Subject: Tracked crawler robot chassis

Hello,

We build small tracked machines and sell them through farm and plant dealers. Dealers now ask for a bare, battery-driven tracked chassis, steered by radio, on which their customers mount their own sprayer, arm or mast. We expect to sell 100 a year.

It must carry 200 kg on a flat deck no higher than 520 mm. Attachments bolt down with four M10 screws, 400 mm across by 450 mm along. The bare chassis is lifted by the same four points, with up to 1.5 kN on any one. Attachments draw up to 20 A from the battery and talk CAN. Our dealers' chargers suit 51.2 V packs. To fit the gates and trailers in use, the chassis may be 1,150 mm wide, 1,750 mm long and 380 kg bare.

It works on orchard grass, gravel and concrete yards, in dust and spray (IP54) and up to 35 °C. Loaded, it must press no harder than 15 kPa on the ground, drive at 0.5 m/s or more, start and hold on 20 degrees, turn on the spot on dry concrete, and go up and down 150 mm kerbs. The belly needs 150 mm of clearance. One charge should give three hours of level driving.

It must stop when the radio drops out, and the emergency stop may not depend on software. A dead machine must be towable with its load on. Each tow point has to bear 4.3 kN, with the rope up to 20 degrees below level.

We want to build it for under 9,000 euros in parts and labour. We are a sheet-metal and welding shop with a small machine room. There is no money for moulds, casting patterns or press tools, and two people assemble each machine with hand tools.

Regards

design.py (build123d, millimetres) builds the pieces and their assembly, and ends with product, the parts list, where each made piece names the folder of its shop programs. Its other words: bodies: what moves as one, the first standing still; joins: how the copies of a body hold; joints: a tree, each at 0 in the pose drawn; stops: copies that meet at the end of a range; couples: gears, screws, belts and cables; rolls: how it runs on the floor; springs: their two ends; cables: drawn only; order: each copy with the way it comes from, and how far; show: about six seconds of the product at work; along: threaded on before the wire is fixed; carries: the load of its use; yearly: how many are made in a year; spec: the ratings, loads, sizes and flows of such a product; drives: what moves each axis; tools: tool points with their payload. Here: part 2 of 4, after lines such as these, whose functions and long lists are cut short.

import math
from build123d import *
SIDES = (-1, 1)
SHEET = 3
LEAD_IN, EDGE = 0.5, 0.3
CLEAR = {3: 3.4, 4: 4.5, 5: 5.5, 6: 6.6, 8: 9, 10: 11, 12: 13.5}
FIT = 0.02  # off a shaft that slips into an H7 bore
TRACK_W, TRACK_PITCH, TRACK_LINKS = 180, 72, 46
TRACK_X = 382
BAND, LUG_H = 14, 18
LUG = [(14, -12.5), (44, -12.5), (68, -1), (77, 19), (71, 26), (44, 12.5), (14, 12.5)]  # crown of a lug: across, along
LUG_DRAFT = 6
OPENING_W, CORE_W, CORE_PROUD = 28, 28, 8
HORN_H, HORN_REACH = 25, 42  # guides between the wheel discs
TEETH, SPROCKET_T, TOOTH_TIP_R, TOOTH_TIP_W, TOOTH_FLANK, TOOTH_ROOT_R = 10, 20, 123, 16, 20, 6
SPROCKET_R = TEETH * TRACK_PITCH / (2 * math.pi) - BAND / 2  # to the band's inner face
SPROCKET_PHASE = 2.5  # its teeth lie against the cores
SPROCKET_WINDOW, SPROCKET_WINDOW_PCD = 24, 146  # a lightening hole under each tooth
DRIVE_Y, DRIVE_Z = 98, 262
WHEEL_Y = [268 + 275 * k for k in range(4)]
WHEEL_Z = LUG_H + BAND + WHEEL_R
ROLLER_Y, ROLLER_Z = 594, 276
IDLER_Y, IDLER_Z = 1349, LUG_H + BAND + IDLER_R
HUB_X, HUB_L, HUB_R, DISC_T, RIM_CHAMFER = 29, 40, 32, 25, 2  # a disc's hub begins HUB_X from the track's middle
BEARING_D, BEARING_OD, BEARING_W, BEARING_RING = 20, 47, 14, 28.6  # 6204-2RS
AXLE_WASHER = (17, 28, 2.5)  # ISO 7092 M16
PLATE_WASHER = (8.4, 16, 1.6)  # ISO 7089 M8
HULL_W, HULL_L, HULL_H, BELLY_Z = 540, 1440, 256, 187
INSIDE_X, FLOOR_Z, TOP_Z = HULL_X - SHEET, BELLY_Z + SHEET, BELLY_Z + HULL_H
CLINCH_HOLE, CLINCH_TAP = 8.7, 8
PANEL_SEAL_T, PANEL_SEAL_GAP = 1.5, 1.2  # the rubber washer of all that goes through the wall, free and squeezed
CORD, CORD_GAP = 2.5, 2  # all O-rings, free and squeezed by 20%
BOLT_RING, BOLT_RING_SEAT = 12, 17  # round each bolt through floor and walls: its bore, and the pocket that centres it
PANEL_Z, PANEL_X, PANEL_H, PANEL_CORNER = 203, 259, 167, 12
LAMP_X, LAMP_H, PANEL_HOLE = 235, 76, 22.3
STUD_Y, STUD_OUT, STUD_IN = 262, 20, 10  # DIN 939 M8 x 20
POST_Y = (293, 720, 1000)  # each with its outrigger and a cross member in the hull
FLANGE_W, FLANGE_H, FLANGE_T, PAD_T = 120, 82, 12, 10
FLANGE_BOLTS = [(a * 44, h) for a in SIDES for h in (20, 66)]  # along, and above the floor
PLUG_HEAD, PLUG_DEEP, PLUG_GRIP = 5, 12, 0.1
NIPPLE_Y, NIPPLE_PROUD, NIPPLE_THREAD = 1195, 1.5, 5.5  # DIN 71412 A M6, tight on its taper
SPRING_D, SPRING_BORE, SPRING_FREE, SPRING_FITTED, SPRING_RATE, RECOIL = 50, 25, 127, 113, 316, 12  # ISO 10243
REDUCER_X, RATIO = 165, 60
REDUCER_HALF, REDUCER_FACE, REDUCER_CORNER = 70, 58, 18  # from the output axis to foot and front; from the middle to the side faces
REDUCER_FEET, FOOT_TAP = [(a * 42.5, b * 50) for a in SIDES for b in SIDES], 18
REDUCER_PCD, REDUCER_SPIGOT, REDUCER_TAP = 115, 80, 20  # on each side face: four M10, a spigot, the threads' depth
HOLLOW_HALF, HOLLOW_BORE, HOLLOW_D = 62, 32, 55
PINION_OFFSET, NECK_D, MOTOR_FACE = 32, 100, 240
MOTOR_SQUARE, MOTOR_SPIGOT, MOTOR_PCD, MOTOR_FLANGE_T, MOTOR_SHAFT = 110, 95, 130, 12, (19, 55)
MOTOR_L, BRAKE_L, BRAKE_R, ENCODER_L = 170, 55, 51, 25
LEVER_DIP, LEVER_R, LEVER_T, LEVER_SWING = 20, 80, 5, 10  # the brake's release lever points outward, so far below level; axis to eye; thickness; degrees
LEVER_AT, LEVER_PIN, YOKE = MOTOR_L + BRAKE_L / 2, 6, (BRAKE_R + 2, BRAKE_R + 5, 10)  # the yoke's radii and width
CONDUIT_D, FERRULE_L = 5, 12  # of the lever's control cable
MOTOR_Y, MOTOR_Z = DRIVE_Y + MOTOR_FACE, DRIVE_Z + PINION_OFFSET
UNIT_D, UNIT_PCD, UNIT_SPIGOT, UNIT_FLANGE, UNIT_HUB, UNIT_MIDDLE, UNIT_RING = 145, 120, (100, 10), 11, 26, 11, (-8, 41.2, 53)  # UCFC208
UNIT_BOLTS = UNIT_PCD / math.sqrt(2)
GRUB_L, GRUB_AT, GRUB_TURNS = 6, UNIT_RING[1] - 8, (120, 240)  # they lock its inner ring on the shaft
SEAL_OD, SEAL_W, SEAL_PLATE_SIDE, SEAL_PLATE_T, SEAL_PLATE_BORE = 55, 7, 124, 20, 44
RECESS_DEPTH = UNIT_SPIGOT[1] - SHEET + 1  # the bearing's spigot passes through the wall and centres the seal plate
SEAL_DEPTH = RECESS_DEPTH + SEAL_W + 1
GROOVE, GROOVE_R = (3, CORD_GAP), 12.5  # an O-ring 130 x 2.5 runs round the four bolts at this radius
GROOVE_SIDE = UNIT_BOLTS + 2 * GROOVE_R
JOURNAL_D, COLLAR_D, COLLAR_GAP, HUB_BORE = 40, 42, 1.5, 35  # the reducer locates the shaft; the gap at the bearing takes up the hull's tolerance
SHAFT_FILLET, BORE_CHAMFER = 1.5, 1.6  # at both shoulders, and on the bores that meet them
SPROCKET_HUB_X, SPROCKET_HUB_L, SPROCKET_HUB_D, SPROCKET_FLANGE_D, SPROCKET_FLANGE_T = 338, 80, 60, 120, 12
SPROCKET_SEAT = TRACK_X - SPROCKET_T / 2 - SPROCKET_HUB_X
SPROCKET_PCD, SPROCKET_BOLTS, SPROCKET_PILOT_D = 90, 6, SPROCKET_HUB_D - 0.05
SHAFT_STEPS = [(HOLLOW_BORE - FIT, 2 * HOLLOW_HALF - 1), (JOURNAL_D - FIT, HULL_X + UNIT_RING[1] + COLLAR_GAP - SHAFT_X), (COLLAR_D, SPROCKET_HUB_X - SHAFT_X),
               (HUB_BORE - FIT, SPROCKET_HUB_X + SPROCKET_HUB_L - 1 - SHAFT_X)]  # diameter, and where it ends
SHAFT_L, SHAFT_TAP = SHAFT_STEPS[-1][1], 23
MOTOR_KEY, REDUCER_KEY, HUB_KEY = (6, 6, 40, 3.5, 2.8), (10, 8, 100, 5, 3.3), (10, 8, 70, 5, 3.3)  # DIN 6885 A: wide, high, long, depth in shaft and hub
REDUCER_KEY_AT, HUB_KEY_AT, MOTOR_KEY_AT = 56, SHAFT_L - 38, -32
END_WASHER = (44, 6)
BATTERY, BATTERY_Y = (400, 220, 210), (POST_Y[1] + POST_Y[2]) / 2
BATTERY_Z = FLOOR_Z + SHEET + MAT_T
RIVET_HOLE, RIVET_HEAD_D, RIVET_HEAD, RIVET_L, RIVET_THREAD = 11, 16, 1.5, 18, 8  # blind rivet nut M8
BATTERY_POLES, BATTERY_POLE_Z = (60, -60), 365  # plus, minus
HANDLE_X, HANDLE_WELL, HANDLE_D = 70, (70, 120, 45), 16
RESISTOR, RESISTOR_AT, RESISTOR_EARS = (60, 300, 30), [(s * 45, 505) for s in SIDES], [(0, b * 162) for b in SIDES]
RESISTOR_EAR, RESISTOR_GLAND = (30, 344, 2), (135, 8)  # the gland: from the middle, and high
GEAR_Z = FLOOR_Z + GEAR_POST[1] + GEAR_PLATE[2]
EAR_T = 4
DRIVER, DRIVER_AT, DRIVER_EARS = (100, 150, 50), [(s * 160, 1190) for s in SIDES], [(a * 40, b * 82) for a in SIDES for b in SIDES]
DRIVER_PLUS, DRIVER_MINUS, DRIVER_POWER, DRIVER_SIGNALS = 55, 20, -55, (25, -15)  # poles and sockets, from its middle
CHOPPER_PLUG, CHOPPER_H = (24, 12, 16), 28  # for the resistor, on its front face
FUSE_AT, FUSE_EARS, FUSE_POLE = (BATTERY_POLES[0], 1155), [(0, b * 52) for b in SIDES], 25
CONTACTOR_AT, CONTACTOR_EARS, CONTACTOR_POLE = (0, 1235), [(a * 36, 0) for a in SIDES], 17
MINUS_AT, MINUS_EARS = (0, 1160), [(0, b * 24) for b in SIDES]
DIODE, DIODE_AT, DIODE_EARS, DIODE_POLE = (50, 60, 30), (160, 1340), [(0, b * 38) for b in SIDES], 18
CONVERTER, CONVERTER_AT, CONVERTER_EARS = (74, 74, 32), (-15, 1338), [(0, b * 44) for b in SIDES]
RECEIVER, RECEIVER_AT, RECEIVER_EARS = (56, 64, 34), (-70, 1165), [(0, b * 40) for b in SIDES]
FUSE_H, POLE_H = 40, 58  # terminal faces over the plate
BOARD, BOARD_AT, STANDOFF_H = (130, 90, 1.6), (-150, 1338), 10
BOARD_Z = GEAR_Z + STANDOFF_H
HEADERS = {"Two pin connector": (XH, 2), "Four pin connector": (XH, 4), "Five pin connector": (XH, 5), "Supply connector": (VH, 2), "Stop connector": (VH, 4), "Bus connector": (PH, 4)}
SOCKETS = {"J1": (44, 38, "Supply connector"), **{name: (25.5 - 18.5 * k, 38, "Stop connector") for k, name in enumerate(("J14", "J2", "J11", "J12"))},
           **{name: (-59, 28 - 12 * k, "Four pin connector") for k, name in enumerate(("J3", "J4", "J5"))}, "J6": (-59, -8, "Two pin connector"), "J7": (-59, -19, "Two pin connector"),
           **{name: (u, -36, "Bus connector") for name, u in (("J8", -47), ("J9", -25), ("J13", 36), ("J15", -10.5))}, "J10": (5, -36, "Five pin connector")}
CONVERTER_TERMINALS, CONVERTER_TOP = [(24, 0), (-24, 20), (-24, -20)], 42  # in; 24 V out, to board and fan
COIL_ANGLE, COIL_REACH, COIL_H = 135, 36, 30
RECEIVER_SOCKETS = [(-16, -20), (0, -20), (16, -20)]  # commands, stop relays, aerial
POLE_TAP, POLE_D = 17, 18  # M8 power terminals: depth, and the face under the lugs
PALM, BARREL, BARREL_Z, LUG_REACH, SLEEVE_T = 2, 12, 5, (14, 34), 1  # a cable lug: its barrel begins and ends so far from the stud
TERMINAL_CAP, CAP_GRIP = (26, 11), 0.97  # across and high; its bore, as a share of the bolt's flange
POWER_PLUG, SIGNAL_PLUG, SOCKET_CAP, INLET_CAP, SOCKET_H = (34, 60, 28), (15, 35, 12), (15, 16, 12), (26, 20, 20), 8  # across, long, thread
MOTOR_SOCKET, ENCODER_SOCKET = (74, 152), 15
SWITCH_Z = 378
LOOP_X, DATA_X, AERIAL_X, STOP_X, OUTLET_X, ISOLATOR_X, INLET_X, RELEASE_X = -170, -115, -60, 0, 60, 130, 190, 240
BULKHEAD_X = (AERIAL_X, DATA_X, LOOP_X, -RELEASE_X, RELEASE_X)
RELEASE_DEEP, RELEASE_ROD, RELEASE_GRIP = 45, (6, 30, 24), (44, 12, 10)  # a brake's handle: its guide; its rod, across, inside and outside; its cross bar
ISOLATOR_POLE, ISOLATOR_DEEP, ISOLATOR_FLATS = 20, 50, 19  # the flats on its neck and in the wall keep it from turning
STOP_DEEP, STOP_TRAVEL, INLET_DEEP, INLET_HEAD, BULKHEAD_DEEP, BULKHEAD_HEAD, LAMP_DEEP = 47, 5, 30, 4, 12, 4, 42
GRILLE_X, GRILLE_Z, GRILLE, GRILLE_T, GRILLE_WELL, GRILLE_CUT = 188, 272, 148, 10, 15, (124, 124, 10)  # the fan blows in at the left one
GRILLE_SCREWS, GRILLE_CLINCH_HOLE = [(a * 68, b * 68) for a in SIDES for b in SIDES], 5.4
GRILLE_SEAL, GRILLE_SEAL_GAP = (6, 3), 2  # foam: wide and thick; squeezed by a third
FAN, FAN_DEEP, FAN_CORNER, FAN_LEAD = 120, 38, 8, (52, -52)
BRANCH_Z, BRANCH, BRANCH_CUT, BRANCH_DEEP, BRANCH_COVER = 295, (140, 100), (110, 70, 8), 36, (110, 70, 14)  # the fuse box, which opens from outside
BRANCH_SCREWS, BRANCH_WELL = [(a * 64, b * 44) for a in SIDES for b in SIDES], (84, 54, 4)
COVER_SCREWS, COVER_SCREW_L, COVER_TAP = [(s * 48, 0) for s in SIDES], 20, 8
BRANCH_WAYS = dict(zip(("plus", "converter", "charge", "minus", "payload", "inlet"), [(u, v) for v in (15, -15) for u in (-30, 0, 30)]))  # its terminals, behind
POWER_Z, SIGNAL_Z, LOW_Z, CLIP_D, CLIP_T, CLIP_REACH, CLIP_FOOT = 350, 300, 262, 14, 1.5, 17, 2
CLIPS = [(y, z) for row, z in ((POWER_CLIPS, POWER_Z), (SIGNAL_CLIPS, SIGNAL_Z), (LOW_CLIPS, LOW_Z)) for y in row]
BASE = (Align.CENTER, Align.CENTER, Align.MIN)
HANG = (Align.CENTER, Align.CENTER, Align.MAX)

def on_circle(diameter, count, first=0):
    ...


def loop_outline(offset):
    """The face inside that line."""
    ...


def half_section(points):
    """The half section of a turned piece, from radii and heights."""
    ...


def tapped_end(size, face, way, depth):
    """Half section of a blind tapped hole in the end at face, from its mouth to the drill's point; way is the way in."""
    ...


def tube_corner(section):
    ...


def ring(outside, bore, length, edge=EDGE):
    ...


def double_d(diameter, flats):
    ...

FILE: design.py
def make_track():
    """x runs rearward, y up, z across. One core lies level with the sprocket's axis, at the front."""
    with BuildPart() as lugs:  # a link's own x runs across, y along the track, z outward from the band's middle
        with BuildSketch(Plane.XY.offset(BAND / 2 + LUG_H + 0.5)):
            Polygon(*LUG, align=None)
        extrude(amount=-LUG_H - 6, taper=-LUG_DRAFT)
        with Locations((OPENING_W / 2 + 0.5, 0)):
            Box(OPENING_W, TRACK_PITCH, TRACK_PITCH, align=(Align.MAX, Align.CENTER, Align.CENTER), mode=Mode.SUBTRACT)
        mirror(about=Plane.YZ)
    with BuildPart() as core:
        with BuildSketch(Plane.YZ) as bar:
            with Locations((0, BAND / 2 - 1.5)):
                Rectangle(CORE_W, BAND - 1.5 + CORE_PROUD, align=(Align.CENTER, Align.MAX))
            fillet(bar.vertices().group_by(Axis.Y)[0], CORE_PROUD)
        extrude(amount=OPENING_W / 2 + 5, both=True)
        for s in SIDES:
            with BuildSketch(Plane.XY.offset(-BAND / 2 + 1)):
                with Locations((s * (OPENING_W / 2 + 1 + HORN_REACH) / 2, 0)):
                    Rectangle(HORN_REACH - OPENING_W / 2 - 1, CORE_W + 4)
            with BuildSketch(Plane.XY.offset(-BAND / 2 - HORN_H)):
                with Locations((s * (OPENING_W / 2 + HORN_REACH) / 2, 0)):
                    Rectangle(16, 18)
            loft()
    pitch_line = loop_outline(BAND / 2).face().outer_wire()
    first = pitch_line.param_at_point(Vector(DRIVE_Y - SPROCKET_R - BAND / 2, DRIVE_Z))
    sense = math.copysign(1, pitch_line.tangent_at(first).Y)
    links = []
    for k in range(TRACK_LINKS):
        along = (first + k / TRACK_LINKS) % 1
        way = pitch_line.tangent_at(along) * sense
        links.append(Plane(origin=pitch_line.position_at(along), x_dir=(0, 0, 1), z_dir=(-way.Y, way.X, 0)).location)
    with BuildPart() as track:
        with Locations(*links):
            add(lugs.part)
        extrude(loop_outline(BAND + LUG_H), amount=TRACK_W / 2, both=True, mode=Mode.INTERSECT)
        with BuildSketch(Plane.XY.offset(OPENING_W / 2), Plane.XY.offset(-TRACK_W / 2)):
            add(loop_outline(BAND))
            add(loop_outline(0), mode=Mode.SUBTRACT)
        extrude(amount=(TRACK_W - OPENING_W) / 2, dir=(0, 0, 1))
        with Locations(*links):
            add(core.part)
    return track.part


# ---------------------------------------------------------------- drive

def keyway(key, diameter, at):
    """The P9 keyway of a shaft along z, open toward +x."""
    wide, _, long, depth, _ = key
    with BuildSketch(Plane.YZ.offset(diameter / 2 - depth)) as slot:
        with Locations((0, at)):
            SlotOverall(long, wide - FIT, rotation=90)
    return slot.sketch


def keyed_bore(key, diameter):
    """The section of a hub's bore, with its keyway toward +x."""
    with BuildSketch() as bore:
        Circle(diameter / 2)
        Rectangle(diameter / 2 + key[4], key[0], align=(Align.MIN, Align.CENTER))
    return bore.sketch


def make_drive_shaft():
    """From the inner end: the reducer's seat, the journal with a lead-in for the seal's lip, the collar, the hub's seat."""
    (r0, z0), (r1, z1), (r2, z2), (r3, z3) = [(d / 2, z) for d, z in SHAFT_STEPS]
    outline = [(r0 - 1, 0), (r0, 1), (r0, z0), (r1 - 1, z0), (r1, z0 + 3), (r1, z1), (r2, z1 + 2), (r2, z2 - LEAD_IN), (r2 - LEAD_IN, z2), (r3, z2), (r3, z3 - 1), (r3 - 1, z3)]
    with BuildPart() as shaft:
        revolve(half_section([*reversed(tapped_end(10, 0, 1, SHAFT_TAP)), *outline, *tapped_end(10, SHAFT_L, -1, SHAFT_TAP)]), Axis.Z)
        fillet([edge for edge in shaft.edges().filter_by(GeomType.CIRCLE) if any(math.dist((edge.radius, edge.arc_center.Z), corner) < FIT for corner in ((r0, z0), (r3, z2)))], SHAFT_FILLET)
        extrude(keyway(REDUCER_KEY, HOLLOW_BORE, REDUCER_KEY_AT), amount=REDUCER_KEY[1], mode=Mode.SUBTRACT)
        extrude(keyway(HUB_KEY, HUB_BORE, HUB_KEY_AT), amount=HUB_KEY[1], mode=Mode.SUBTRACT)
    return shaft.part


def make_sprocket_hub():
    r, pilot, rim, back, bore = SPROCKET_HUB_D / 2, SPROCKET_PILOT_D / 2, SPROCKET_FLANGE_D / 2, SPROCKET_SEAT - SPROCKET_FLANGE_T, HUB_BORE / 2
    with BuildPart() as hub:
        revolve(half_section([(bore + BORE_CHAMFER, 0), (r - 1, 0), (r, 1), (r, back), (rim - 1, back), (rim, back + 1), (rim, SPROCKET_SEAT - 1), (rim - 1, SPROCKET_SEAT), (pilot, SPROCKET_SEAT),
                              (pilot, SPROCKET_HUB_L - 1), (pilot - 1, SPROCKET_HUB_L), (bore + LEAD_IN, SPROCKET_HUB_L), (bore, SPROCKET_HUB_L - LEAD_IN), (bore, BORE_CHAMFER)]), Axis.Z)
        extrude(keyed_bore(HUB_KEY, HUB_BORE), amount=SPROCKET_HUB_L, mode=Mode.SUBTRACT)
        with Locations(*on_circle(SPROCKET_PCD, SPROCKET_BOLTS)):
            Hole(10 / 2)
    return hub.part


def make_sprocket():
    root = SPROCKET_R - CORE_PROUD
    foot = root - 12
    half_foot = TOOTH_TIP_W / 2 + (TOOTH_TIP_R - foot) * math.tan(math.radians(TOOTH_FLANK))
    with BuildPart() as sprocket:
        with BuildSketch() as face:
            Circle(root)
            with PolarLocations(0, TEETH):
                Polygon((foot, -half_foot), (TOOTH_TIP_R, -TOOTH_TIP_W / 2), (TOOTH_TIP_R, TOOTH_TIP_W / 2), (foot, half_foot), align=None)
            fillet([v for v in face.vertices() if math.hypot(v.X, v.Y) < root + 1], TOOTH_ROOT_R)
            fillet([v for v in face.vertices() if math.hypot(v.X, v.Y) > TOOTH_TIP_R], 3)
            with PolarLocations(SPROCKET_WINDOW_PCD / 2, TEETH):
                Circle(SPROCKET_WINDOW / 2, mode=Mode.SUBTRACT)
        extrude(amount=SPROCKET_T)
        with Locations(Rot(180, 0, 0)):
            CounterSinkHole(SPROCKET_HUB_D / 2, SPROCKET_HUB_D / 2 + 1, SPROCKET_T, 90)
        with Locations(*on_circle(SPROCKET_PCD, SPROCKET_BOLTS)):
            Hole(CLEAR[10] / 2)
    return sprocket.part


def make_end_washer():
    return ring(END_WASHER[0], CLEAR[10], END_WASHER[1], LEAD_IN)


def make_seal_plate():
    """Sits on the flanged bearing's spigot behind the hull wall, holds the lip seal and the O-ring, and is the nut of the bearing's bolts. z = 0 is its inboard face."""
    with BuildPart() as plate:
        with BuildSketch():
            RectangleRounded(SEAL_PLATE_SIDE, SEAL_PLATE_SIDE, (SEAL_PLATE_SIDE - UNIT_BOLTS) / 2)
        extrude(amount=SEAL_PLATE_T)
        Hole(SEAL_PLATE_BORE / 2)
        for diameter, mouth, floor in ((UNIT_SPIGOT[0], 0, RECESS_DEPTH), (SEAL_OD, RECESS_DEPTH, SEAL_DEPTH)):
            r, top, bottom = diameter / 2, SEAL_PLATE_T - mouth, SEAL_PLATE_T - floor
            revolve(half_section([(0, top), (r + LEAD_IN, top), (r, top - LEAD_IN), (r, bottom), (0, bottom)]), Axis.Z, mode=Mode.SUBTRACT)
        with GridLocations(UNIT_BOLTS, UNIT_BOLTS, 2, 2):
            Hole(12 / 2)
        with BuildSketch(Plane.XY.offset(SEAL_PLATE_T)):
            RectangleRounded(GROOVE_SIDE + GROOVE[0], GROOVE_SIDE + GROOVE[0], GROOVE_R + GROOVE[0] / 2)
            RectangleRounded(GROOVE_SIDE - GROOVE[0], GROOVE_SIDE - GROOVE[0], GROOVE_R - GROOVE[0] / 2, mode=Mode.SUBTRACT)
        extrude(amount=-GROOVE[1], mode=Mode.SUBTRACT)
    return plate.part


# ---------------------------------------------------------------- bought units

def make_reducer_case():
    """x is the output axis. The motor lies toward +y, behind the neck that holds the planetary stage."""
    with BuildPart() as case:
        with BuildSketch(Plane.XY.offset(-REDUCER_HALF)) as plan:
            Rectangle(2 * REDUCER_FACE, 2 * REDUCER_HALF)
            chamfer(plan.vertices().group_by(Axis.Y)[0], REDUCER_CORNER)
        extrude(amount=REDUCER_HALF + PINION_OFFSET + NECK_D / 2 + 3)
        with Locations(Plane.YZ.location):
            Cylinder(REDUCER_SPIGOT / 2, 2 * HOLLOW_HALF - 2)
        with Locations(Plane.XZ.offset(-MOTOR_FACE).location * Pos(0, PINION_OFFSET)):
            Cylinder(NECK_D / 2, MOTOR_FACE - REDUCER_HALF, align=BASE)
            Box(MOTOR_SQUARE, MOTOR_SQUARE, MOTOR_FLANGE_T + 4, align=BASE)
            Cylinder(MOTOR_SPIGOT / 2 + FIT, 4, align=BASE, mode=Mode.SUBTRACT)
            Cylinder(16.1, MOTOR_FACE - 20, align=BASE, mode=Mode.SUBTRACT)
            for start, end, radius in ((13.9, 30.1, 21.1), (69.9, 120.1, 40.5)):  # the input's bearing, the planets' room
                with Locations((0, 0, start)):
                    Cylinder(radius, end - start, align=BASE, mode=Mode.SUBTRACT)
            with Locations(*on_circle(MOTOR_PCD, 4, 45)):
                Cylinder(8 / 2, MOTOR_FLANGE_T + 4, align=BASE, mode=Mode.SUBTRACT)
        with Locations(Plane.YZ.location):
            Cylinder(56, 68, mode=Mode.SUBTRACT)
            Cylinder(HOLLOW_D / 2 + 0.1, 2 * HOLLOW_HALF, mode=Mode.SUBTRACT)
        with Locations(*[Plane.YZ.offset(s * REDUCER_FACE).location * Pos(*p) for s in SIDES for p in on_circle(REDUCER_PCD, 4, 45)]):
            Cylinder(10 / 2, 2 * REDUCER_TAP, mode=Mode.SUBTRACT)
        with Locations(*[(u, v, -REDUCER_HALF) for u, v in REDUCER_FEET]):
            Cylinder(8 / 2, FOOT_TAP, align=BASE, mode=Mode.SUBTRACT)
    return case.part


def make_reducer_wheel():
    """The hypoid crown wheel on its hollow shaft, along z."""  # without its teeth
    with BuildPart() as wheel:
        Cylinder(HOLLOW_D / 2, 2 * HOLLOW_HALF)
        Hole(HOLLOW_BORE / 2)
        chamfer(wheel.edges().filter_by(GeomType.CIRCLE).sort_by(SortBy.RADIUS)[:2], BORE_CHAMFER)
        with BuildSketch(Plane.XY.offset(-33.9)):
            Circle(55)
            Circle(HOLLOW_D / 2, mode=Mode.SUBTRACT)
        extrude(amount=17)
        with BuildSketch(Plane.XY.offset(33.9)):  # the far bearing's collar
            Circle(34)
            Circle(HOLLOW_D / 2, mode=Mode.SUBTRACT)
        extrude(amount=-8)
        extrude(keyed_bore(REDUCER_KEY, HOLLOW_BORE), amount=HOLLOW_HALF, both=True, mode=Mode.SUBTRACT)
    return wheel.part


def make_reducer_pinion():
    """z = 0 is the motor's face."""  # input coupling, planetary stage and hypoid pinion as one piece, without teeth
    end = 25 - MOTOR_FACE
    with BuildPart() as pinion:
        revolve(half_section([(0, -4), (16, -4), (16, -14), (21, -14), (21, -30), (16, -30), (16, -70), (40, -70), (40, -120), (16, -120), (16, end), (0, end)]), Axis.Z)
        extrude(keyed_bore(MOTOR_KEY, MOTOR_SHAFT[0]), amount=-MOTOR_SHAFT[1] - 3, mode=Mode.SUBTRACT)
    return pinion.part


def make_motor_case():
    """z = 0 is the flange's face, the body lies toward +z, x is up."""
    height, at = MOTOR_SOCKET
    with BuildPart() as case:
        with BuildSketch(Plane.XY.offset(MOTOR_FLANGE_T)):
            Rectangle(MOTOR_SQUARE, MOTOR_SQUARE)
            with GridLocations(MOTOR_SQUARE, MOTOR_SQUARE, 2, 2):  # ways for the screwdriver
                RectangleRounded(36, 36, 8, mode=Mode.SUBTRACT)
            with PolarLocations(MOTOR_SQUARE / 2, 4):
                with GridLocations(0, 10, 1, 6):  # fins
                    Rectangle(8, 5, mode=Mode.SUBTRACT)
        extrude(amount=MOTOR_L - MOTOR_FLANGE_T)
        with BuildSketch():
            RectangleRounded(MOTOR_SQUARE, MOTOR_SQUARE, 6)
            with Locations(*on_circle(MOTOR_PCD, 4, 45)):
                Circle(CLEAR[8] / 2, mode=Mode.SUBTRACT)
        extrude(amount=MOTOR_FLANGE_T)
        Cylinder(MOTOR_SPIGOT / 2, 3, align=HANG)
        with Locations((height - 6, 0, at)):
            Box(44, 36, 30, align=HANG)
        with Locations((height, 0, at)):
            Cylinder(POWER_PLUG[2] / 2, SOCKET_H, align=BASE)
        with Locations((0, 0, 25)):
            Cylinder(30.5, MOTOR_L - 45, align=BASE, mode=Mode.SUBTRACT)
        Hole(10.05)
    return case.part


def make_motor_rotor():
    r, end = (MOTOR_SHAFT[0] - FIT) / 2, MOTOR_L + BRAKE_L + 8
    with BuildPart() as rotor:
        revolve(half_section([(0, -MOTOR_SHAFT[1]), (r - 1, -MOTOR_SHAFT[1]), (r, 1 - MOTOR_SHAFT[1]), (r, -3), (10, -3), (10, 25.1), (30, 25.1), (30, MOTOR_L - 20.1), (10, MOTOR_L - 20.1),
                              (10, MOTOR_L + 10), (40, MOTOR_L + 10), (40, MOTOR_L + 18), (10, MOTOR_L + 18), (10, end), (0, end)]), Axis.Z)  # magnets, then the brake's disc
        extrude(keyway(MOTOR_KEY, MOTOR_SHAFT[0], MOTOR_KEY_AT), amount=MOTOR_KEY[1], mode=Mode.SUBTRACT)
    return rotor.part


def make_motor_brake():
    """Its release lever lies toward +x, between a switch that is closed only while the lever is home and the stop for the control cable's conduit."""
    rear = MOTOR_L + BRAKE_L
    with BuildPart() as brake:
        with Locations((0, 0, MOTOR_L)):
            Cylinder(BRAKE_R, BRAKE_L, align=BASE)
        chamfer(brake.edges().group_by(Axis.Z)[-1], 3)
        with Locations((0, 0, LEVER_AT)):
            Cylinder(LEVER_PIN / 2, 2 * YOKE[1], rotation=(90, 0, 0))
        with Locations((BRAKE_R + 8, 0, MOTOR_L + 6)):  # the switch
            Box(20, 16, 15, align=BASE)
            with Locations((6, 0, 0)):
                Cylinder(2, LEVER_AT - LEVER_T / 2 - MOTOR_L - 6, align=BASE)
        with BuildSketch(Plane.XY.offset(rear)):
            SlotCenterPoint((LEVER_R - 20, 0), (LEVER_R, 0), 14)
        extrude(amount=-5)
        with Locations((LEVER_R, 0, rear)):
            Cylinder(CONDUIT_D, FERRULE_L, align=BASE)
            Cylinder(CONDUIT_D / 2 + 0.1, 2 * FERRULE_L, mode=Mode.SUBTRACT)
        with Locations((0, 0, MOTOR_L + 9.8)):
            Cylinder(42, 8.4, align=BASE, mode=Mode.SUBTRACT)
        Hole(10.5)
    return brake.part


def make_brake_lever():
    """Drawn rearward, it lifts the brake; the brake's springs bring it home. z = 0 is its pivot."""
    inner, outer, wide = YOKE
    with BuildPart() as lever:
        with BuildSketch():
            Circle(outer)
            with Locations((-LEVER_PIN, 0)):
                Rectangle(2 * outer, 2 * outer, align=(Align.MIN, Align.CENTER), mode=Mode.INTERSECT)
        extrude(amount=wide / 2, both=True)
        with BuildSketch():
            SlotCenterPoint((LEVER_R / 2, 0), (LEVER_R, 0), 14)
        extrude(amount=LEVER_T / 2, both=True)
        Hole(inner)
        Cylinder(LEVER_PIN / 2 + 0.05, 2 * outer, rotation=(90, 0, 0), mode=Mode.SUBTRACT)
    return lever.part


def make_release_guide():
    with BuildPart() as guide:
        add(hexagon(17, BULKHEAD_HEAD))
        Cylinder(12 / 2, BULKHEAD_DEEP, align=HANG)
        Cylinder(4.5, RELEASE_DEEP, align=HANG)
        Hole(RELEASE_ROD[0] / 2 + 0.05)
    return guide.part


def make_release_handle():
    """Pulled out and given a quarter turn, it holds its brake off, so that a dead machine can be towed."""
    across, inside, outside = RELEASE_ROD
    with BuildPart() as handle:
        with Locations((0, 0, -inside)):
            Cylinder(across / 2, inside + outside, align=BASE)
        with BuildSketch(Plane.XY.offset(outside)):
            SlotOverall(*RELEASE_GRIP[:2], rotation=90)
        extrude(amount=RELEASE_GRIP[2])
        fillet(handle.edges().group_by(Axis.Z)[-1], 3)
    return handle.part


def make_motor_encoder():
    with BuildPart() as cap:
        with Locations((0, 0, MOTOR_L + BRAKE_L)):
            Cylinder(38, ENCODER_L, align=BASE)
        fillet(cap.edges().group_by(Axis.Z)[-1], 4)
        with Locations((0, 0, MOTOR_L + BRAKE_L)):
            Cylinder(10.5, 10, align=BASE, mode=Mode.SUBTRACT)
        with Locations(*[(s * ENCODER_SOCKET, 0, MOTOR_L + BRAKE_L + ENCODER_L) for s in SIDES]):
            Cylinder(SIGNAL_PLUG[2] / 2, SOCKET_H, align=BASE)
    return cap.part


def make_unit_housing():
    with BuildPart() as housing:
        Cylinder(UNIT_SPIGOT[0] / 2 - FIT, UNIT_SPIGOT[1], align=HANG)
        chamfer(housing.edges().group_by(Axis.Z)[0], 1)
        Cylinder(UNIT_D / 2, UNIT_FLANGE, align=BASE)
        with Locations((0, 0, UNIT_FLANGE)):
            Cone(46, 44, UNIT_HUB - UNIT_FLANGE, align=BASE)
        with Locations(Pos(0, 0, 19) * Rot(0, 90, 0)):  # grease nipple
            Cylinder(3.5, 52, align=BASE)
            Cylinder(2.2, 56, align=BASE)
        with Locations((0, 0, UNIT_MIDDLE)):
            Sphere(40.05, mode=Mode.SUBTRACT)
        with GridLocations(UNIT_BOLTS, UNIT_BOLTS, 2, 2):
            Hole(7)
    return housing.part


def make_unit_outer_ring():
    with BuildPart() as outer:
        with Locations((0, 0, UNIT_MIDDLE)):
            Sphere(40)
            Cylinder(45, 21, mode=Mode.INTERSECT)
        Hole(UNIT_RING[2] / 2 + 0.05)
    return outer.part


def make_unit_inner_ring():
    with BuildPart() as inner:
        with Locations((0, 0, UNIT_RING[0])):
            Cylinder(UNIT_RING[2] / 2, UNIT_RING[1] - UNIT_RING[0], align=BASE)
        chamfer(inner.edges().filter_by(GeomType.CIRCLE), 0.6)
        Hole(JOURNAL_D / 2)
        with Locations(*[Rot(0, 0, turn) * Pos(0, 0, GRUB_AT) * Rot(0, 90, 0) for turn in GRUB_TURNS]):
            Cylinder(8 / 2, UNIT_RING[2], align=BASE, mode=Mode.SUBTRACT)
    return inner.part


def make_shaft_seal():
    r, rim = JOURNAL_D / 2, SEAL_OD / 2
    with BuildPart() as seal:
        revolve(half_section([(rim - 0.6, 0), (rim, 0.7), (rim, SEAL_W - 0.7), (rim - 0.6, SEAL_W), (rim - 2.2, SEAL_W), (rim - 2.2, 2), (r + 2.2, 2), (r + 2.6, 6.6), (r + 1.6, 6.6), (r, 5),
                              (r + 1.4, 1.4), (r, 0.7), (r, 0.3), (r + 1.5, 0)]), Axis.Z)
    return seal.part


def make_plate_o_ring():
    """As it lies in the seal plate's groove; z = 0 is its middle."""
    half = GROOVE_SIDE / 2
    with BuildPart() as cord:
        with BuildLine() as path:
            FilletPolyline((half, half), (-half, half), (-half, -half), (half, -half), radius=GROOVE_R, close=True)
        with BuildSketch(Plane(origin=path.wire() @ 0, z_dir=path.wire() % 0)):
            Circle(CORD / 2)
        sweep(path=path.wire())
    return cord.part


def make_bolt_o_ring():
    with BuildPart() as cord:
        Torus((BOLT_RING + CORD) / 2, CORD / 2)
    return cord.part


def make_recoil_spring():
    return ring(SPRING_D, SPRING_BORE, SPRING_FITTED, 0)


def make_grease_nipple():
    with BuildPart() as nipple:
        add(shank(6, NIPPLE_THREAD))
        with BuildSketch():
            RegularPolygon(7 / 2, 6, major_radius=False, rotation=30)
        extrude(amount=3)
        revolve(half_section([(0, 3), (3, 3), (2.45, 4.4), (2.45, 5.8), (3.25, 6.8), (3.25, 7.9), (1.6, 10.5), (0, 10.5)]), Axis.Z)
        with Locations((0, 0, 10.5)):
            Cylinder(1, 1, mode=Mode.SUBTRACT)
            with Locations((0, 0, -0.9)):
                Sphere(0.9)  # the ball that closes it
        with Locations((0, 0, 3)):
            Cylinder(1.25, 3 + NIPPLE_THREAD, align=HANG, mode=Mode.SUBTRACT)
    return nipple.part


def make_panel_seal():
    return ring(29, 22, PANEL_SEAL_T, 0)


def make_bulkhead_seal():
    return ring(17, 12, PANEL_SEAL_T, 0)


def make_bearing_inner_ring():
    return ring(BEARING_RING, BEARING_D, BEARING_W, 0)


def make_bearing_outer_ring():
    with BuildPart() as outer:
        Cylinder(BEARING_OD / 2, BEARING_W, align=BASE)
        chamfer(outer.edges().filter_by(GeomType.CIRCLE), 0.3)
        Hole(BEARING_RING / 2 + 0.05)
    return outer.part


def make_lamp_body():
    with BuildPart() as body:
        Cylinder(15, 4, align=BASE)
        fillet(body.edges().group_by(Axis.Z)[-1], 3)
        Cylinder(11, LAMP_DEEP, align=HANG)
        with Locations(*[(s * 5.5, 0, -LAMP_DEEP) for s in SIDES]):  # a bay for each terminal
            Box(7, 12, 3, align=BASE, mode=Mode.SUBTRACT)
            Cylinder(2.7, 3, align=BASE)
    return body.part


def make_lamp_lens():
    with BuildPart() as lens:
        with Locations((0, 0, 4)):
            Cylinder(11, 6, align=BASE)
        fillet(lens.edges().group_by(Axis.Z)[-1], 3)
    return lens.part


def make_panel_nut():
    with BuildPart() as nut:
        Cylinder(14.5, 5, align=BASE)
        with PolarLocations(15, 12):
            Cylinder(1.5, 5, align=BASE, mode=Mode.SUBTRACT)
        Hole(11)
    return nut.part


def make_stop_body():
    with BuildPart() as body:
        Cylinder(14.75, 11, align=BASE)
        fillet(body.edges().group_by(Axis.Z)[-1], 1.2)
        Cylinder(11, 13, align=HANG)
        with Locations((0, 0, 11)):
            Hole(9.1, STOP_TRAVEL + 5)
    return body.part


def make_stop_head():
    with BuildPart() as head:
        with Locations((0, 0, 20)):
            Cylinder(20, 19, align=BASE)
        fillet(head.edges().group_by(Axis.Z)[-1], 9)
        with Locations((0, 0, 6)):
            Cylinder(9, 14, align=BASE)
    return head.part


def make_stop_contacts():
    with BuildPart() as contacts:
        with Locations((0, 0, -13)):
            Box(29.5, 29.5, 6, align=HANG)
            with GridLocations(10, 0, 2, 1):
                Box(9.7, 38, STOP_DEEP - 13, align=HANG)
    return contacts.part


def with_poles(body, places, height):
    """A unit with its power terminals: insulated pedestals of this height, tapped M8."""
    with BuildPart() as whole:
        add(body)
        with Locations(*places):
            Cylinder(POLE_D / 2, height, align=BASE)
            with Locations((0, 0, height)):
                Hole(8 / 2, POLE_TAP)
    return whole.part


def foot_plate(ears, size, rim=8):
    """The base of a unit, with a clearance hole at each ear."""
    with BuildPart() as foot:
        with BuildSketch():
            RectangleRounded(2 * max(max(x for x, _ in ears) + rim, 12), 2 * max(max(y for _, y in ears) + rim, 12), 4)
            with Locations(*ears):
                Circle(CLEAR[size] / 2, mode=Mode.SUBTRACT)
        extrude(amount=EAR_T)
    return foot.part

def make_isolator_body():
    """z = 0 is the face on its seal, inside the wall; the body lies toward +z."""
    with BuildPart() as body:
        Cylinder(31, ISOLATOR_DEEP - SHEET - 8, align=BASE)
        extrude(double_d(22, ISOLATOR_FLATS), amount=-SHEET - 14)
        with Locations((0, 0, -SHEET - 14)):
            Cylinder(6.05, 15, align=BASE, mode=Mode.SUBTRACT)
    return with_poles(body.part, [(s * ISOLATOR_POLE, 0) for s in SIDES], ISOLATOR_DEEP - SHEET)


def make_isolator_key():
    with BuildPart() as key:
        with Locations((0, 0, -SHEET + 1)):
            Cylinder(6, 22, align=HANG)
        with BuildSketch(Plane.XY.offset(-SHEET - 19)):
            SlotOverall(50, 12)
        extrude(amount=-18)
    return key.part


def make_power_socket():
    with BuildPart() as socket:
        Cylinder(15, INLET_HEAD, align=BASE)
        Cylinder(13, 20, align=BASE)  # with its cap on
        chamfer(socket.edges().group_by(Axis.Z)[-1], 1.5)
        Cylinder(11, INLET_DEEP, align=HANG)
    return socket.part


def make_charge_inlet():
    with BuildPart() as socket:
        Cylinder(15, INLET_HEAD, align=BASE)
        Cylinder(INLET_CAP[2] / 2, INLET_HEAD + SOCKET_H, align=BASE)
        Cylinder(11, INLET_DEEP, align=HANG)
    return socket.part


def make_aerial():
    with BuildPart() as aerial:
        Cone(14, 9, 40, align=BASE)
        fillet(aerial.edges().group_by(Axis.Z)[-1], 5)
        Cylinder(12 / 2, BULKHEAD_DEEP, align=HANG)
    return aerial.part


def make_signal_socket():
    """An M12 x 1 connector on a bulkhead thread."""
    with BuildPart() as socket:
        add(hexagon(17, BULKHEAD_HEAD))
        Cylinder(SIGNAL_PLUG[2] / 2, BULKHEAD_HEAD + SOCKET_H, align=BASE)
        Cylinder(12 / 2, BULKHEAD_DEEP, align=HANG)
    return socket.part


def seal_band(cut):
    """The outline of a foam seal, just outside a cut-out in the wall."""
    (long, high, corner), wide = cut, GRILLE_SEAL[0]
    with BuildSketch() as band:
        RectangleRounded(long + 2 * wide, high + 2 * wide, corner + wide)
        RectangleRounded(long, high, corner, mode=Mode.SUBTRACT)
    return band.sketch


def make_grille():
    """z = 0 lies on the wall; +y is down, the way that its louvres shed the rain."""
    with BuildPart() as grille:
        with BuildSketch():
            RectangleRounded(GRILLE, GRILLE, 6)
            with Locations(*GRILLE_SCREWS):
                Circle(CLEAR[4] / 2, mode=Mode.SUBTRACT)
        extrude(amount=GRILLE_T)
        with BuildSketch():
            RectangleRounded(FAN, FAN, FAN_CORNER)
        extrude(amount=-GRILLE_WELL)
        extrude(seal_band(GRILLE_CUT), amount=GRILLE_SEAL_GAP, mode=Mode.SUBTRACT)
        with BuildSketch():
            RectangleRounded(FAN - 4, FAN - 4, FAN_CORNER - 2)
        extrude(amount=GRILLE_WELL, both=True, mode=Mode.SUBTRACT)
        with BuildSketch(Plane.YZ):
            with Locations((0, GRILLE_T / 2)):
                with GridLocations(10, 0, 11, 1):
                    Rectangle(12, 1.5, rotation=45)
        extrude(amount=FAN / 2 - 1, both=True)
    return grille.part


def make_foam_seal(cut):
    with BuildPart() as seal:
        extrude(seal_band(cut), amount=GRILLE_SEAL[1])
    return seal.part


def make_filter_mat():
    with BuildPart() as mat:
        with BuildSketch():
            RectangleRounded(FAN - 4, FAN - 4, FAN_CORNER - 2)
        extrude(amount=5 - GRILLE_WELL)
    return mat.part


def make_fan():
    """z = 0 is its face on the grille; a finger guard closes the far side."""  # frame and rotor as one piece
    with BuildPart() as fan:
        with BuildSketch(Plane.XY.offset(-FAN_DEEP)):
            for radius in (51, 42, 33):
                Circle(radius + 1)
                Circle(radius - 1, mode=Mode.SUBTRACT)
            Rectangle(FAN, 3)
            Rectangle(3, FAN)
        extrude(amount=2)
        with BuildSketch():
            RectangleRounded(FAN, FAN, FAN_CORNER)
            Circle(FAN / 2 - 2, mode=Mode.SUBTRACT)
            Circle(25)
        extrude(amount=-FAN_DEEP)
        with Locations(*[Rot(0, 0, 360 * k / 7) * Pos(39, 0, -FAN_DEEP / 2) * Rot(45, 0, 0) for k in range(7)]):
            Box(34, 24, 1.5)
    return fan.part


def make_battery():
    """It is lifted by the two handles that are sunk into its top."""
    long, wide, high = BATTERY
    with BuildPart() as pack:
        Box(long, wide, high, align=BASE)
        fillet(pack.edges().filter_by(Axis.Z), 8)
        with Locations(*[(s * HANDLE_X, 0, high) for s in SIDES]):
            Box(*HANDLE_WELL, align=HANG, mode=Mode.SUBTRACT)
            with Locations((0, 0, -HANDLE_D / 2 - 1)):
                Cylinder(HANDLE_D / 2, HANDLE_WELL[1], rotation=(90, 0, 0))
        with Locations(Pos(0, wide / 2, BATTERY_POLE_Z - BATTERY_Z) * Rot(-90, 0, 0)):  # the BMS's data socket
            Cylinder(SIGNAL_PLUG[2] / 2, SOCKET_H, align=BASE)
    return with_poles(pack.part, [Pos(x, wide / 2, BATTERY_POLE_Z - BATTERY_Z) * Rot(-90, 0, 0) for x in BATTERY_POLES], SOCKET_H)


def make_driver():
    wide, long, high = DRIVER
    with BuildPart() as driver:
        Box(wide, long, high, align=BASE)
        with Locations(*[(s * wide / 2, 0, z) for s in SIDES for z in range(12, high - 4, 8)]):  # fins
            Box(12, long, 4, mode=Mode.SUBTRACT)
        add(foot_plate(DRIVER_EARS, 5))
        with Locations((0, DRIVER_POWER, high)):
            Cylinder(POWER_PLUG[2] / 2, SOCKET_H, align=BASE)
        with Locations(*[(s * DRIVER_SIGNALS[0], DRIVER_SIGNALS[1], high) for s in SIDES]):
            Cylinder(SIGNAL_PLUG[2] / 2, SOCKET_H, align=BASE)
        with Locations((0, -long / 2, CHOPPER_H)):
            Box(*CHOPPER_PLUG, align=(Align.CENTER, Align.MAX, Align.CENTER))
    return with_poles(driver.part, [(0, DRIVER_PLUS), (0, DRIVER_MINUS)], POLE_H)


def make_brake_resistor():
    """Its case lies on the floor, which spreads its heat; its ears stand on the heads of two weld screws."""
    wide, long, high = RESISTOR
    with BuildPart() as resistor:
        Box(wide, long, high, align=BASE)
        with Locations(*[(s * x, 0, high) for s in SIDES for x in (11, 18, 25)]):  # fins
            Box(3, long, 3, align=HANG, mode=Mode.SUBTRACT)
        with BuildSketch(Plane.XY.offset(CLIP_FOOT)):
            RectangleRounded(*RESISTOR_EAR[:2], 4)
            with Locations(*RESISTOR_EARS):
                Circle(CLEAR[6] / 2, mode=Mode.SUBTRACT)
        extrude(amount=RESISTOR_EAR[2])
        with Locations((0, RESISTOR_GLAND[0], high)):
            Cylinder(7, RESISTOR_GLAND[1], align=BASE)
    return resistor.part


def make_fuse_holder():
    with BuildPart() as holder:
        Box(30, 86, FUSE_H - 12, align=BASE)
        add(foot_plate(FUSE_EARS, 5))
        Box(19, 22, FUSE_H + 4, align=BASE)  # the fuse
    return with_poles(holder.part, [(0, s * FUSE_POLE) for s in SIDES], FUSE_H)


def make_contactor():
    with BuildPart() as contactor:
        Cylinder(28, POLE_H - 8, align=BASE)
        add(foot_plate(CONTACTOR_EARS, 5))
        with Locations(Rot(0, 0, COIL_ANGLE) * Pos(COIL_REACH, 0, COIL_H)):
            Box(12, 14, 10, align=(Align.MAX, Align.CENTER, Align.CENTER))
    return with_poles(contactor.part, [(0, s * CONTACTOR_POLE) for s in SIDES], POLE_H)


def make_minus_post():
    with BuildPart() as post:
        Cone(12, 10, POLE_H - 6, align=BASE)
        add(foot_plate(MINUS_EARS, 5))
    return with_poles(post.part, [(0, 0)], POLE_H)


def make_branch_fuses():
    """Three blade fuses in a well, and a minus bus; z = 0 lies on the wall, +y is down."""
    long, high, corner = BRANCH_CUT
    with BuildPart() as box:
        with BuildSketch():
            RectangleRounded(*BRANCH, 6)
            with Locations(*BRANCH_SCREWS):
                Circle(CLEAR[4] / 2, mode=Mode.SUBTRACT)
        extrude(amount=GRILLE_T)
        with BuildSketch():
            RectangleRounded(long - 2, high - 2, corner - 1)
        extrude(amount=6 - BRANCH_DEEP)
        extrude(seal_band(BRANCH_CUT), amount=GRILLE_SEAL_GAP, mode=Mode.SUBTRACT)
        with BuildSketch(Plane.XY.offset(GRILLE_T)):
            RectangleRounded(*BRANCH_WELL)
            with GridLocations(28, 0, 3, 1):  # the fuses
                Rectangle(9, 29, mode=Mode.SUBTRACT)
        extrude(amount=-20, mode=Mode.SUBTRACT)
        with Locations(*[(u, v, GRILLE_T) for u, v in COVER_SCREWS]):
            Hole(4 / 2, COVER_TAP)
        with Locations(*[(u, v, -BRANCH_DEEP) for u, v in BRANCH_WAYS.values()]):
            Box(22, 14, 6, align=BASE)
    return box.part


def make_fuse_cover():
    long, high, deep = BRANCH_COVER
    with BuildPart() as cover:
        with BuildSketch():
            RectangleRounded(long, high, BRANCH_CUT[2])
        extrude(amount=deep)
        fillet(cover.edges().group_by(Axis.Z)[-1], 2)
        with BuildSketch():
            RectangleRounded(*BRANCH_WELL)
        extrude(amount=deep - 3, mode=Mode.SUBTRACT)
        with Locations(*COVER_SCREWS):
            Hole(CLEAR[4] / 2)
    return cover.part


def make_charge_diode():
    with BuildPart() as diode:
        Box(*DIODE, align=BASE)
        add(foot_plate(DIODE_EARS, 5))
    return with_poles(diode.part, [(0, s * DIODE_POLE) for s in SIDES], POLE_H)


def make_converter():
    with BuildPart() as converter:
        Box(*CONVERTER, align=BASE)
        with Locations((0, 0, CONVERTER[2])):
            with GridLocations(0, 6, 1, 5):  # fins
                Box(CONVERTER[0], 3, 6, align=HANG, mode=Mode.SUBTRACT)
        add(foot_plate(CONVERTER_EARS, 5))
        with Locations(*CONVERTER_TERMINALS):
            Box(16, 12, CONVERTER_TOP, align=BASE)
    return converter.part


def make_receiver():
    with BuildPart() as receiver:
        Box(*RECEIVER, align=BASE)
        add(foot_plate(RECEIVER_EARS, 4, 6))
        with Locations(*RECEIVER_SOCKETS):
            Cylinder(4, RECEIVER[2] + SOCKET_H, align=BASE)
    return receiver.part


def cable_plug(size):
    """z = 0 is the foot of the socket that it is screwed onto."""
    across, long, screw = size
    with BuildPart() as plug:
        revolve(half_section([(0, SOCKET_H), (screw / 2, SOCKET_H), (screw / 2, 1), (across / 2, 1), (across / 2, 0.6 * long), (across / 2 - 1.5, 0.6 * long), (0.33 * across, long), (0, long)]), Axis.Z)
    return plug.part


def make_power_plug():
    return cable_plug(POWER_PLUG)


def make_signal_plug():
    return cable_plug(SIGNAL_PLUG)


def make_socket_cap():
    return cable_plug(SOCKET_CAP)


def make_inlet_cap():
    return cable_plug(INLET_CAP)


def make_board_socket(series, pins):
    """A keyed header with its plug in; the origin is at pin 1."""
    _, pitch, ends, deep, offset, low, high = series
    with BuildPart() as socket:
        with Locations((pitch * (pins - 1) / 2, offset)):
            Box(pitch * (pins - 1) + ends, deep, low, align=BASE)
            Box(pitch * (pins - 1) + ends - 1.5, deep - 1.5, high, align=BASE)
    return socket.part


def make_cable_lug():
    start, end = LUG_REACH
    with BuildPart() as lug:
        with BuildSketch():
            Circle(8)
            Rectangle(start, 10, align=(Align.MIN, Align.CENTER))
            Circle(4.2, mode=Mode.SUBTRACT)
        extrude(amount=PALM)
        with BuildSketch(Plane.YZ.offset(end)):
            with Locations((0, BARREL_Z)):
                Circle(BARREL / 2)
        extrude(amount=start - end)
    return lug.part


def make_lug_sleeve():
    return ring(BARREL + 2 * SLEEVE_T, BARREL, LUG_REACH[1] - LUG_REACH[0], 0)


def make_terminal_cap():
    """Pushed over a terminal bolt's head, it covers the lugs up to their sleeves; z = 0 is the top lug's face."""
    across, high = TERMINAL_CAP
    with BuildPart() as cap:
        Cylinder(across / 2, high, align=BASE)
        fillet(cap.edges().group_by(Axis.Z)[-1], 4)
        Cylinder(CAP_GRIP * FLANGE_HEAD[8][1] / 2, 3, align=BASE, mode=Mode.SUBTRACT)
        Cylinder(FLATS[8] / 2 + 0.6, FLANGE_HEAD[8][0], align=BASE, mode=Mode.SUBTRACT)
    return cap.part


def make_cable_clip():
    """z = 0 lies on the head of its weld screw, which is at the origin; the cables run along y."""
    with BuildPart() as clip:
        with BuildSketch(Plane.XZ):
            with Locations((-8, 0)):
                Rectangle(CLIP_REACH + 8, 2 * CLIP_T, align=Align.MIN)
            with Locations((CLIP_REACH, CLIP_D / 2 + CLIP_T + 0.1)):
                Circle(CLIP_D / 2 + CLIP_T)
                Circle(CLIP_D / 2, mode=Mode.SUBTRACT)
        extrude(amount=7, both=True)
        Hole(CLEAR[6] / 2)
    return clip.part


def make_tube_plug(section):
    wide, high, wall = section
    with BuildPart() as plug:
        with BuildSketch():
            RectangleRounded(wide, high, tube_corner(section))
        extrude(amount=PLUG_HEAD)
        fillet(plug.edges().group_by(Axis.Z)[-1], 2)
        with BuildSketch():
            RectangleRounded(wide - 2 * wall + PLUG_GRIP, high - 2 * wall + PLUG_GRIP, tube_corner(section) - wall)
            Rectangle(wide - 2 * wall - 5, high - 2 * wall - 5, mode=Mode.SUBTRACT)
        extrude(amount=-PLUG_DEEP)
    return plug.part


# ---------------------------------------------------------------- standard parts

FLATS = {3: 5.5, 6: 10, 8: 13, 10: 15, 12: 16, 16: 24}
HEX_HEAD = {6: 4, 16: 10}  # ISO 4017
FLANGE_HEAD = {6: (6.6, 14.2), 8: (8.1, 18), 10: (9.2, 22.3), 12: (11.5, 26.6)}  # DIN 6921: height, flange
CAP_HEAD = {3: (5.5, 2.5), 4: (7, 3), 5: (8.5, 4), 6: (10, 5), 8: (13, 6), 10: (16, 8)}  # ISO 4762: head, key
LOCK_NUT = {6: (5.2, 7), 8: (6.8, 9.2), 16: (14.8, 19.6)}  # ISO 7040: hexagon, whole height
THIN_NUT = 8  # ISO 4035 M16


def hexagon(flats, height):
    with BuildPart() as head:
        with BuildSketch():
            RegularPolygon(flats / 2, 6, major_radius=False)
        extrude(amount=height)
        edge = 0.08 * flats
        revolve(half_section([(0, 0), (flats / 2, 0), (flats / 2 + edge, 0.75 * edge), (flats / 2 + edge, height - 0.75 * edge), (flats / 2, height), (0, height)]), Axis.Z, mode=Mode.INTERSECT)
    return head.part


def shank(size, length):
    with BuildPart() as rod:
        Cylinder(size / 2, length, align=HANG)
        chamfer(rod.edges().group_by(Axis.Z)[0], min(0.6, 0.12 * size))
    return rod.part


def make_hex_bolt(size, length):
    with BuildPart() as bolt:
        add(hexagon(FLATS[size], HEX_HEAD[size]))
        add(shank(size, length))
    return bolt.part


def make_flange_bolt(size, length):
    height, flange = FLANGE_HEAD[size]
    with BuildPart() as bolt:
        add(hexagon(FLATS[size], height))
        revolve(half_section([(0, 0), (flange / 2, 0), (flange / 2, 0.15 * height), (FLATS[size] / 2 - 0.5, 0.35 * height), (0, 0.35 * height)]), Axis.Z)
        add(shank(size, length))
    return bolt.part


def make_cap_screw(size, length):
    head, key = CAP_HEAD[size]
    with BuildPart() as screw:
        Cylinder(head / 2, size, align=BASE)
        chamfer(screw.edges().group_by(Axis.Z)[-1], 0.09 * size)
        with BuildSketch(Plane.XY.offset(size)):
            RegularPolygon(key / 2, 6, major_radius=False)
        extrude(amount=-0.55 * size, mode=Mode.SUBTRACT)
        add(shank(size, length))
    return screw.part


def make_button_screw():
    """ISO 7380 M8 x 20."""
    with BuildPart() as screw:
        with BuildSketch(Plane.XZ):
            with BuildLine():
                Polyline((2.8, 4.4), (0, 4.4), (0, 0), (7, 0), (7, 0.7))
                RadiusArc((7, 0.7), (2.8, 4.4), -6)
            make_face()
        revolve(axis=Axis.Z)
        with BuildSketch(Plane.XY.offset(4.4)):
            RegularPolygon(5 / 2, 6, major_radius=False)
        extrude(amount=-2.6, mode=Mode.SUBTRACT)
        add(shank(8, 20))
    return screw.part


def make_thumb_screw():
    """DIN 464 M4."""  # the knurl is drawn plain
    with BuildPart() as screw:
        Cylinder(8 / 2, 6, align=BASE)
        with Locations((0, 0, 6)):
            Cylinder(16 / 2, 3.5, align=BASE)
        add(shank(4, COVER_SCREW_L))
    return screw.part


def make_grub_screw():
    with BuildPart() as screw:
        Cylinder(8 / 2, GRUB_L, align=HANG)
        chamfer(screw.edges().group_by(Axis.Z)[0], 0.6)
        with BuildSketch():
            RegularPolygon(4 / 2, 6, major_radius=False)
        extrude(amount=-3, mode=Mode.SUBTRACT)
    return screw.part


def make_nut(size, height, flats=None):
    with BuildPart() as nut:
        add(hexagon(flats or FLATS[size], height))
        Hole(size / 2)
    return nut.part


def make_lock_nut(size):
    body, whole = LOCK_NUT[size]
    with BuildPart() as nut:
        add(hexagon(FLATS[size], body))
        with Locations((0, 0, body)):
            Cone(0.47 * FLATS[size], 0.4 * FLATS[size], whole - body, align=BASE)
        Hole(size / 2)
    return nut.part


def make_axle_washer():
    return ring(AXLE_WASHER[1], AXLE_WASHER[0], AXLE_WASHER[2], 0)


def make_plate_washer():
    return ring(PLATE_WASHER[1], PLATE_WASHER[0], PLATE_WASHER[2], 0)


def make_grille_nut():
    with BuildPart() as nut:
        Cylinder(7.9 / 2, 2, align=BASE)
        Cylinder(GRILLE_CLINCH_HOLE / 2, 0.9, align=HANG)
        Hole(4 / 2)
    return nut.part


def make_clinch_nut():
    """Closed at its far end."""  # without the shank's undercut, into which the sheet flows
    with BuildPart() as nut:
        Cylinder(5.5, 4, align=BASE)
        Cylinder(3.9, 10.3, align=BASE)
        Cylinder(CLINCH_HOLE / 2, 0.9, align=HANG)
        with Locations((0, 0, CLINCH_TAP)):
            Cylinder(3, 2 * CLINCH_TAP, align=HANG, mode=Mode.SUBTRACT)
    return nut.part


def make_rivet_nut():  # as sold, without the collar that setting folds behind the wall
    with BuildPart() as nut:
        Cylinder(RIVET_HEAD_D / 2, RIVET_HEAD, align=BASE)
        Cylinder((RIVET_HOLE - 0.1) / 2, RIVET_L - RIVET_HEAD, align=HANG)
        Hole(8 / 2)
    return nut.part


def make_plate_stud():
    """z = 0 is the face that it is screwed into."""
    with BuildPart() as stud:
        with Locations((0, 0, -STUD_IN)):
            Cylinder(8 / 2, STUD_IN + STUD_OUT, align=BASE)
        chamfer(stud.edges().filter_by(GeomType.CIRCLE), 0.6)
    return stud.part


def make_weld_screw():
    with BuildPart() as stud:
        Cylinder(7, CLIP_FOOT, align=BASE)
        Cylinder(3, CLIP_FOOT + 12, align=BASE)
    return stud.part


def make_standoff():
    with BuildPart() as standoff:
        with BuildSketch():
            RegularPolygon(FLATS[3] / 2, 6, major_radius=False)
        extrude(amount=STANDOFF_H)
        Cylinder(1.5, 6, align=HANG)
        with Locations((0, 0, STANDOFF_H)):
            Hole(1.5, 6)
    return standoff.part


def make_key(size):
    wide, high, long = size[:3]
    with BuildPart() as key:
        with BuildSketch():
            SlotOverall(long, wide)
        extrude(amount=high)
        chamfer(key.edges().filter_by(Plane.XY), 0.3)
    return key.part


# ---------------------------------------------------------------- places

X, Y, Z = Vector(1, 0, 0), Vector(0, 1, 0), Vector(0, 0, 1)


def place(origin, z_dir=Z, x_dir=None):
    """A piece's origin, its axis, and the way that its x points: up, or across for upright pieces."""
    return Plane(origin=origin, x_dir=x_dir or (X if abs(Vector(z_dir).Z) > 0.5 else Z), z_dir=z_dir).location


def outward(s, x, y, z):
    return place((s * x, y, z), X * s)


def inward(s, x, y, z):
    return place((s * x, y, z), X * -s)


def wall(s, x, y, z):
    """For a flat piece that stands lengthwise: its y up, its thickness toward the middle."""
    return place((s * x, y, z), X * -s, Y * -s)


def lengthwise(s, y, z, way=1):
    return place((s * TRACK_X, y, z), Y * way, X)


def drive_line(s, x):
    return place((s * x, DRIVE_Y, DRIVE_Z), X * s, Z.rotate(Axis.X, -SPROCKET_PHASE))


def on_key(key, diameter, at):
    return Pos(diameter / 2 - key[3], 0, at) * Rot(0, 90, 0)


def on_gear_plate(at, u=0, v=0, h=0):
    return Pos(at[0] + u, at[1] + v, GEAR_Z + h)


def rear_hole(x, z=SWITCH_Z):
    return place((x, HULL_L, z), Y, X)


def on_rear_wall(x):
    return rear_hole(x) * SEALED


FLIP, SEALED = Rot(180, 0, 0), Pos(0, 0, PANEL_SEAL_GAP)
BEHIND = FLIP * Pos(0, 0, SHEET)  # from a wall's outer face to its inner one
STATIONS = [*[("Road wheel", y, WHEEL_Z) for y in WHEEL_Y], ("Carrier roller", ROLLER_Y, ROLLER_Z), ("Idler", IDLER_Y, IDLER_Z)]
AXLES = [(s, *station) for s in SIDES for station in STATIONS]
DISCS = [(s, kind, y, z, way) for s, kind, y, z in AXLES for way in (-s, s)]  # the inner disc, then the outer
HUBS = [place((s * TRACK_X + way * HUB_X, y, z), X * way) for s, _, y, z, way in DISCS]
FRAME_BOLTS = [inward(s, INSIDE_X - PAD_T, y + u, FLOOR_Z + h) for s in SIDES for y in POST_Y for u, h in FLANGE_BOLTS]
FEET = [place((s * (REDUCER_X + u), DRIVE_Y + v, BELLY_Z), -Z) for s in SIDES for u, v in REDUCER_FEET]  # under the floor
MOTORS = [place((s * REDUCER_X, MOTOR_Y, MOTOR_Z), Y) for s in SIDES]
BRAKES = [place((s * REDUCER_X, MOTOR_Y, MOTOR_Z), Y, (X * s).rotate(Axis.Y, s * LEVER_DIP)) for s in SIDES]
LEVERS = [brake * Pos(0, 0, LEVER_AT) for brake in BRAKES]
RELEASES = [on_rear_wall(s * RELEASE_X) for s in SIDES]
RESISTORS = [Pos(x, y, FLOOR_Z) for x, y in RESISTOR_AT]
RESISTOR_STUDS = [resistor * Pos(*ear) for resistor in RESISTORS for ear in RESISTOR_EARS]
LAMP_HOLES = [place((s * LAMP_X, 0, PANEL_Z + LAMP_H), -Y, X) for s in SIDES]
LAMPS = [hole * SEALED for hole in LAMP_HOLES]
PANEL_HOLES = [*LAMP_HOLES, *[rear_hole(x) for x in (STOP_X, INLET_X, OUTLET_X)], rear_hole(ISOLATOR_X) * BEHIND]  # on the side that the unit comes from
BULKHEAD_HOLES = [rear_hole(x) for x in BULKHEAD_X]
GRILLES = [rear_hole(s * GRILLE_X, GRILLE_Z) for s in SIDES]
FAN_PLACE, BRANCH_PLACE = GRILLES[0] * Pos(0, 0, -GRILLE_WELL), rear_hole(0, BRANCH_Z)
WALL_SCREWS = [*[grille * Pos(*p) for grille in GRILLES for p in GRILLE_SCREWS], *[BRANCH_PLACE * Pos(*p) for p in BRANCH_SCREWS]]
ISOLATOR = place((ISOLATOR_X, HULL_L - SHEET, SWITCH_Z), -Y, X) * SEALED
BATTERY_REAR = BATTERY_Y + BATTERY[1] / 2
ENCODER_END = MOTOR_L + BRAKE_L + ENCODER_L
BOARD_TOP = BOARD_Z + BOARD[2]

# Power terminals: the face under the lugs, and the way that each lug points
TERMINALS = {
    "battery plus": (place((BATTERY_POLES[0], BATTERY_REAR + SOCKET_H, BATTERY_POLE_Z), Y), [180]),
    "battery minus": (place((BATTERY_POLES[1], BATTERY_REAR + SOCKET_H, BATTERY_POLE_Z), Y), [180]),
    "isolator in": (ISOLATOR * Pos(ISOLATOR_POLE, 0, ISOLATOR_DEEP - SHEET), [-100, -40]),
    "isolator out": (ISOLATOR * Pos(-ISOLATOR_POLE, 0, ISOLATOR_DEEP - SHEET), [-90]),
    "fuse in": (on_gear_plate(FUSE_AT, 0, -FUSE_POLE, FUSE_H), [-90]),
    "fuse out": (on_gear_plate(FUSE_AT, 0, FUSE_POLE, FUSE_H), [90]),
    "contactor in": (on_gear_plate(CONTACTOR_AT, 0, CONTACTOR_POLE, POLE_H), [45, 105]),
    "contactor out": (on_gear_plate(CONTACTOR_AT, 0, -CONTACTOR_POLE, POLE_H), [180, 0]),
    "minus": (on_gear_plate(MINUS_AT, 0, 0, POLE_H), [180, -10, -90, 45]),
    "left plus": (on_gear_plate(DRIVER_AT[0], 0, DRIVER_PLUS, POLE_H), [0]),
    "right plus": (on_gear_plate(DRIVER_AT[1], 0, DRIVER_PLUS, POLE_H), [180]),
    "left minus": (on_gear_plate(DRIVER_AT[0], 0, DRIVER_MINUS, POLE_H), [0]),
    "right minus": (on_gear_plate(DRIVER_AT[1], 0, DRIVER_MINUS, POLE_H), [180]),
    "diode in": (on_gear_plate(DIODE_AT, 0, DIODE_POLE, POLE_H), [180]),
    "diode out": (on_gear_plate(DIODE_AT, 0, -DIODE_POLE, POLE_H), [0]),
}
LUGS = {(name, k): face * Pos(0, 0, k * PALM) * Rot(0, 0, angle) for name, (face, angles) in TERMINALS.items() for k, angle in enumerate(angles)}
TERMINAL_TOPS = [face * Pos(0, 0, len(angles) * PALM) for face, angles in TERMINALS.values()]
POWER_PLUGS = [*[motor * Pos(MOTOR_SOCKET[0], 0, MOTOR_SOCKET[1]) for motor in MOTORS], *[on_gear_plate(at, 0, DRIVER_POWER, DRIVER[2]) for at in DRIVER_AT]]
SIGNAL_PLUGS = [*[motor * Pos(up * ENCODER_SOCKET, 0, ENCODER_END) for up in (1, -1) for motor in MOTORS],  # encoders, brakes
                *[on_gear_plate(at, out * s * DRIVER_SIGNALS[0], DRIVER_SIGNALS[1], DRIVER[2]) for out in (1, -1) for s, at in zip(SIDES, DRIVER_AT)],  # the drivers' sensor inputs, their links
                place((0, BATTERY_REAR, BATTERY_POLE_Z), Y)]  # the BMS
CLIP_STUDS = [inward(s, INSIDE_X, y, z - CLIP_REACH) for s in SIDES for y, z in CLIPS]


def copies(piece, places):
    return [where * piece for where in places]


def discs(piece, kind):
    return copies(piece, [hub for hub, disc_ in zip(HUBS, DISCS) if disc_[1] == kind])


def sockets(header):
    return copies(make_board_socket(*HEADERS[header]), [Pos(BOARD_AT[0] + u, BOARD_AT[1] + v, BOARD_TOP) for u, v, own in SOCKETS.values() if own == header])
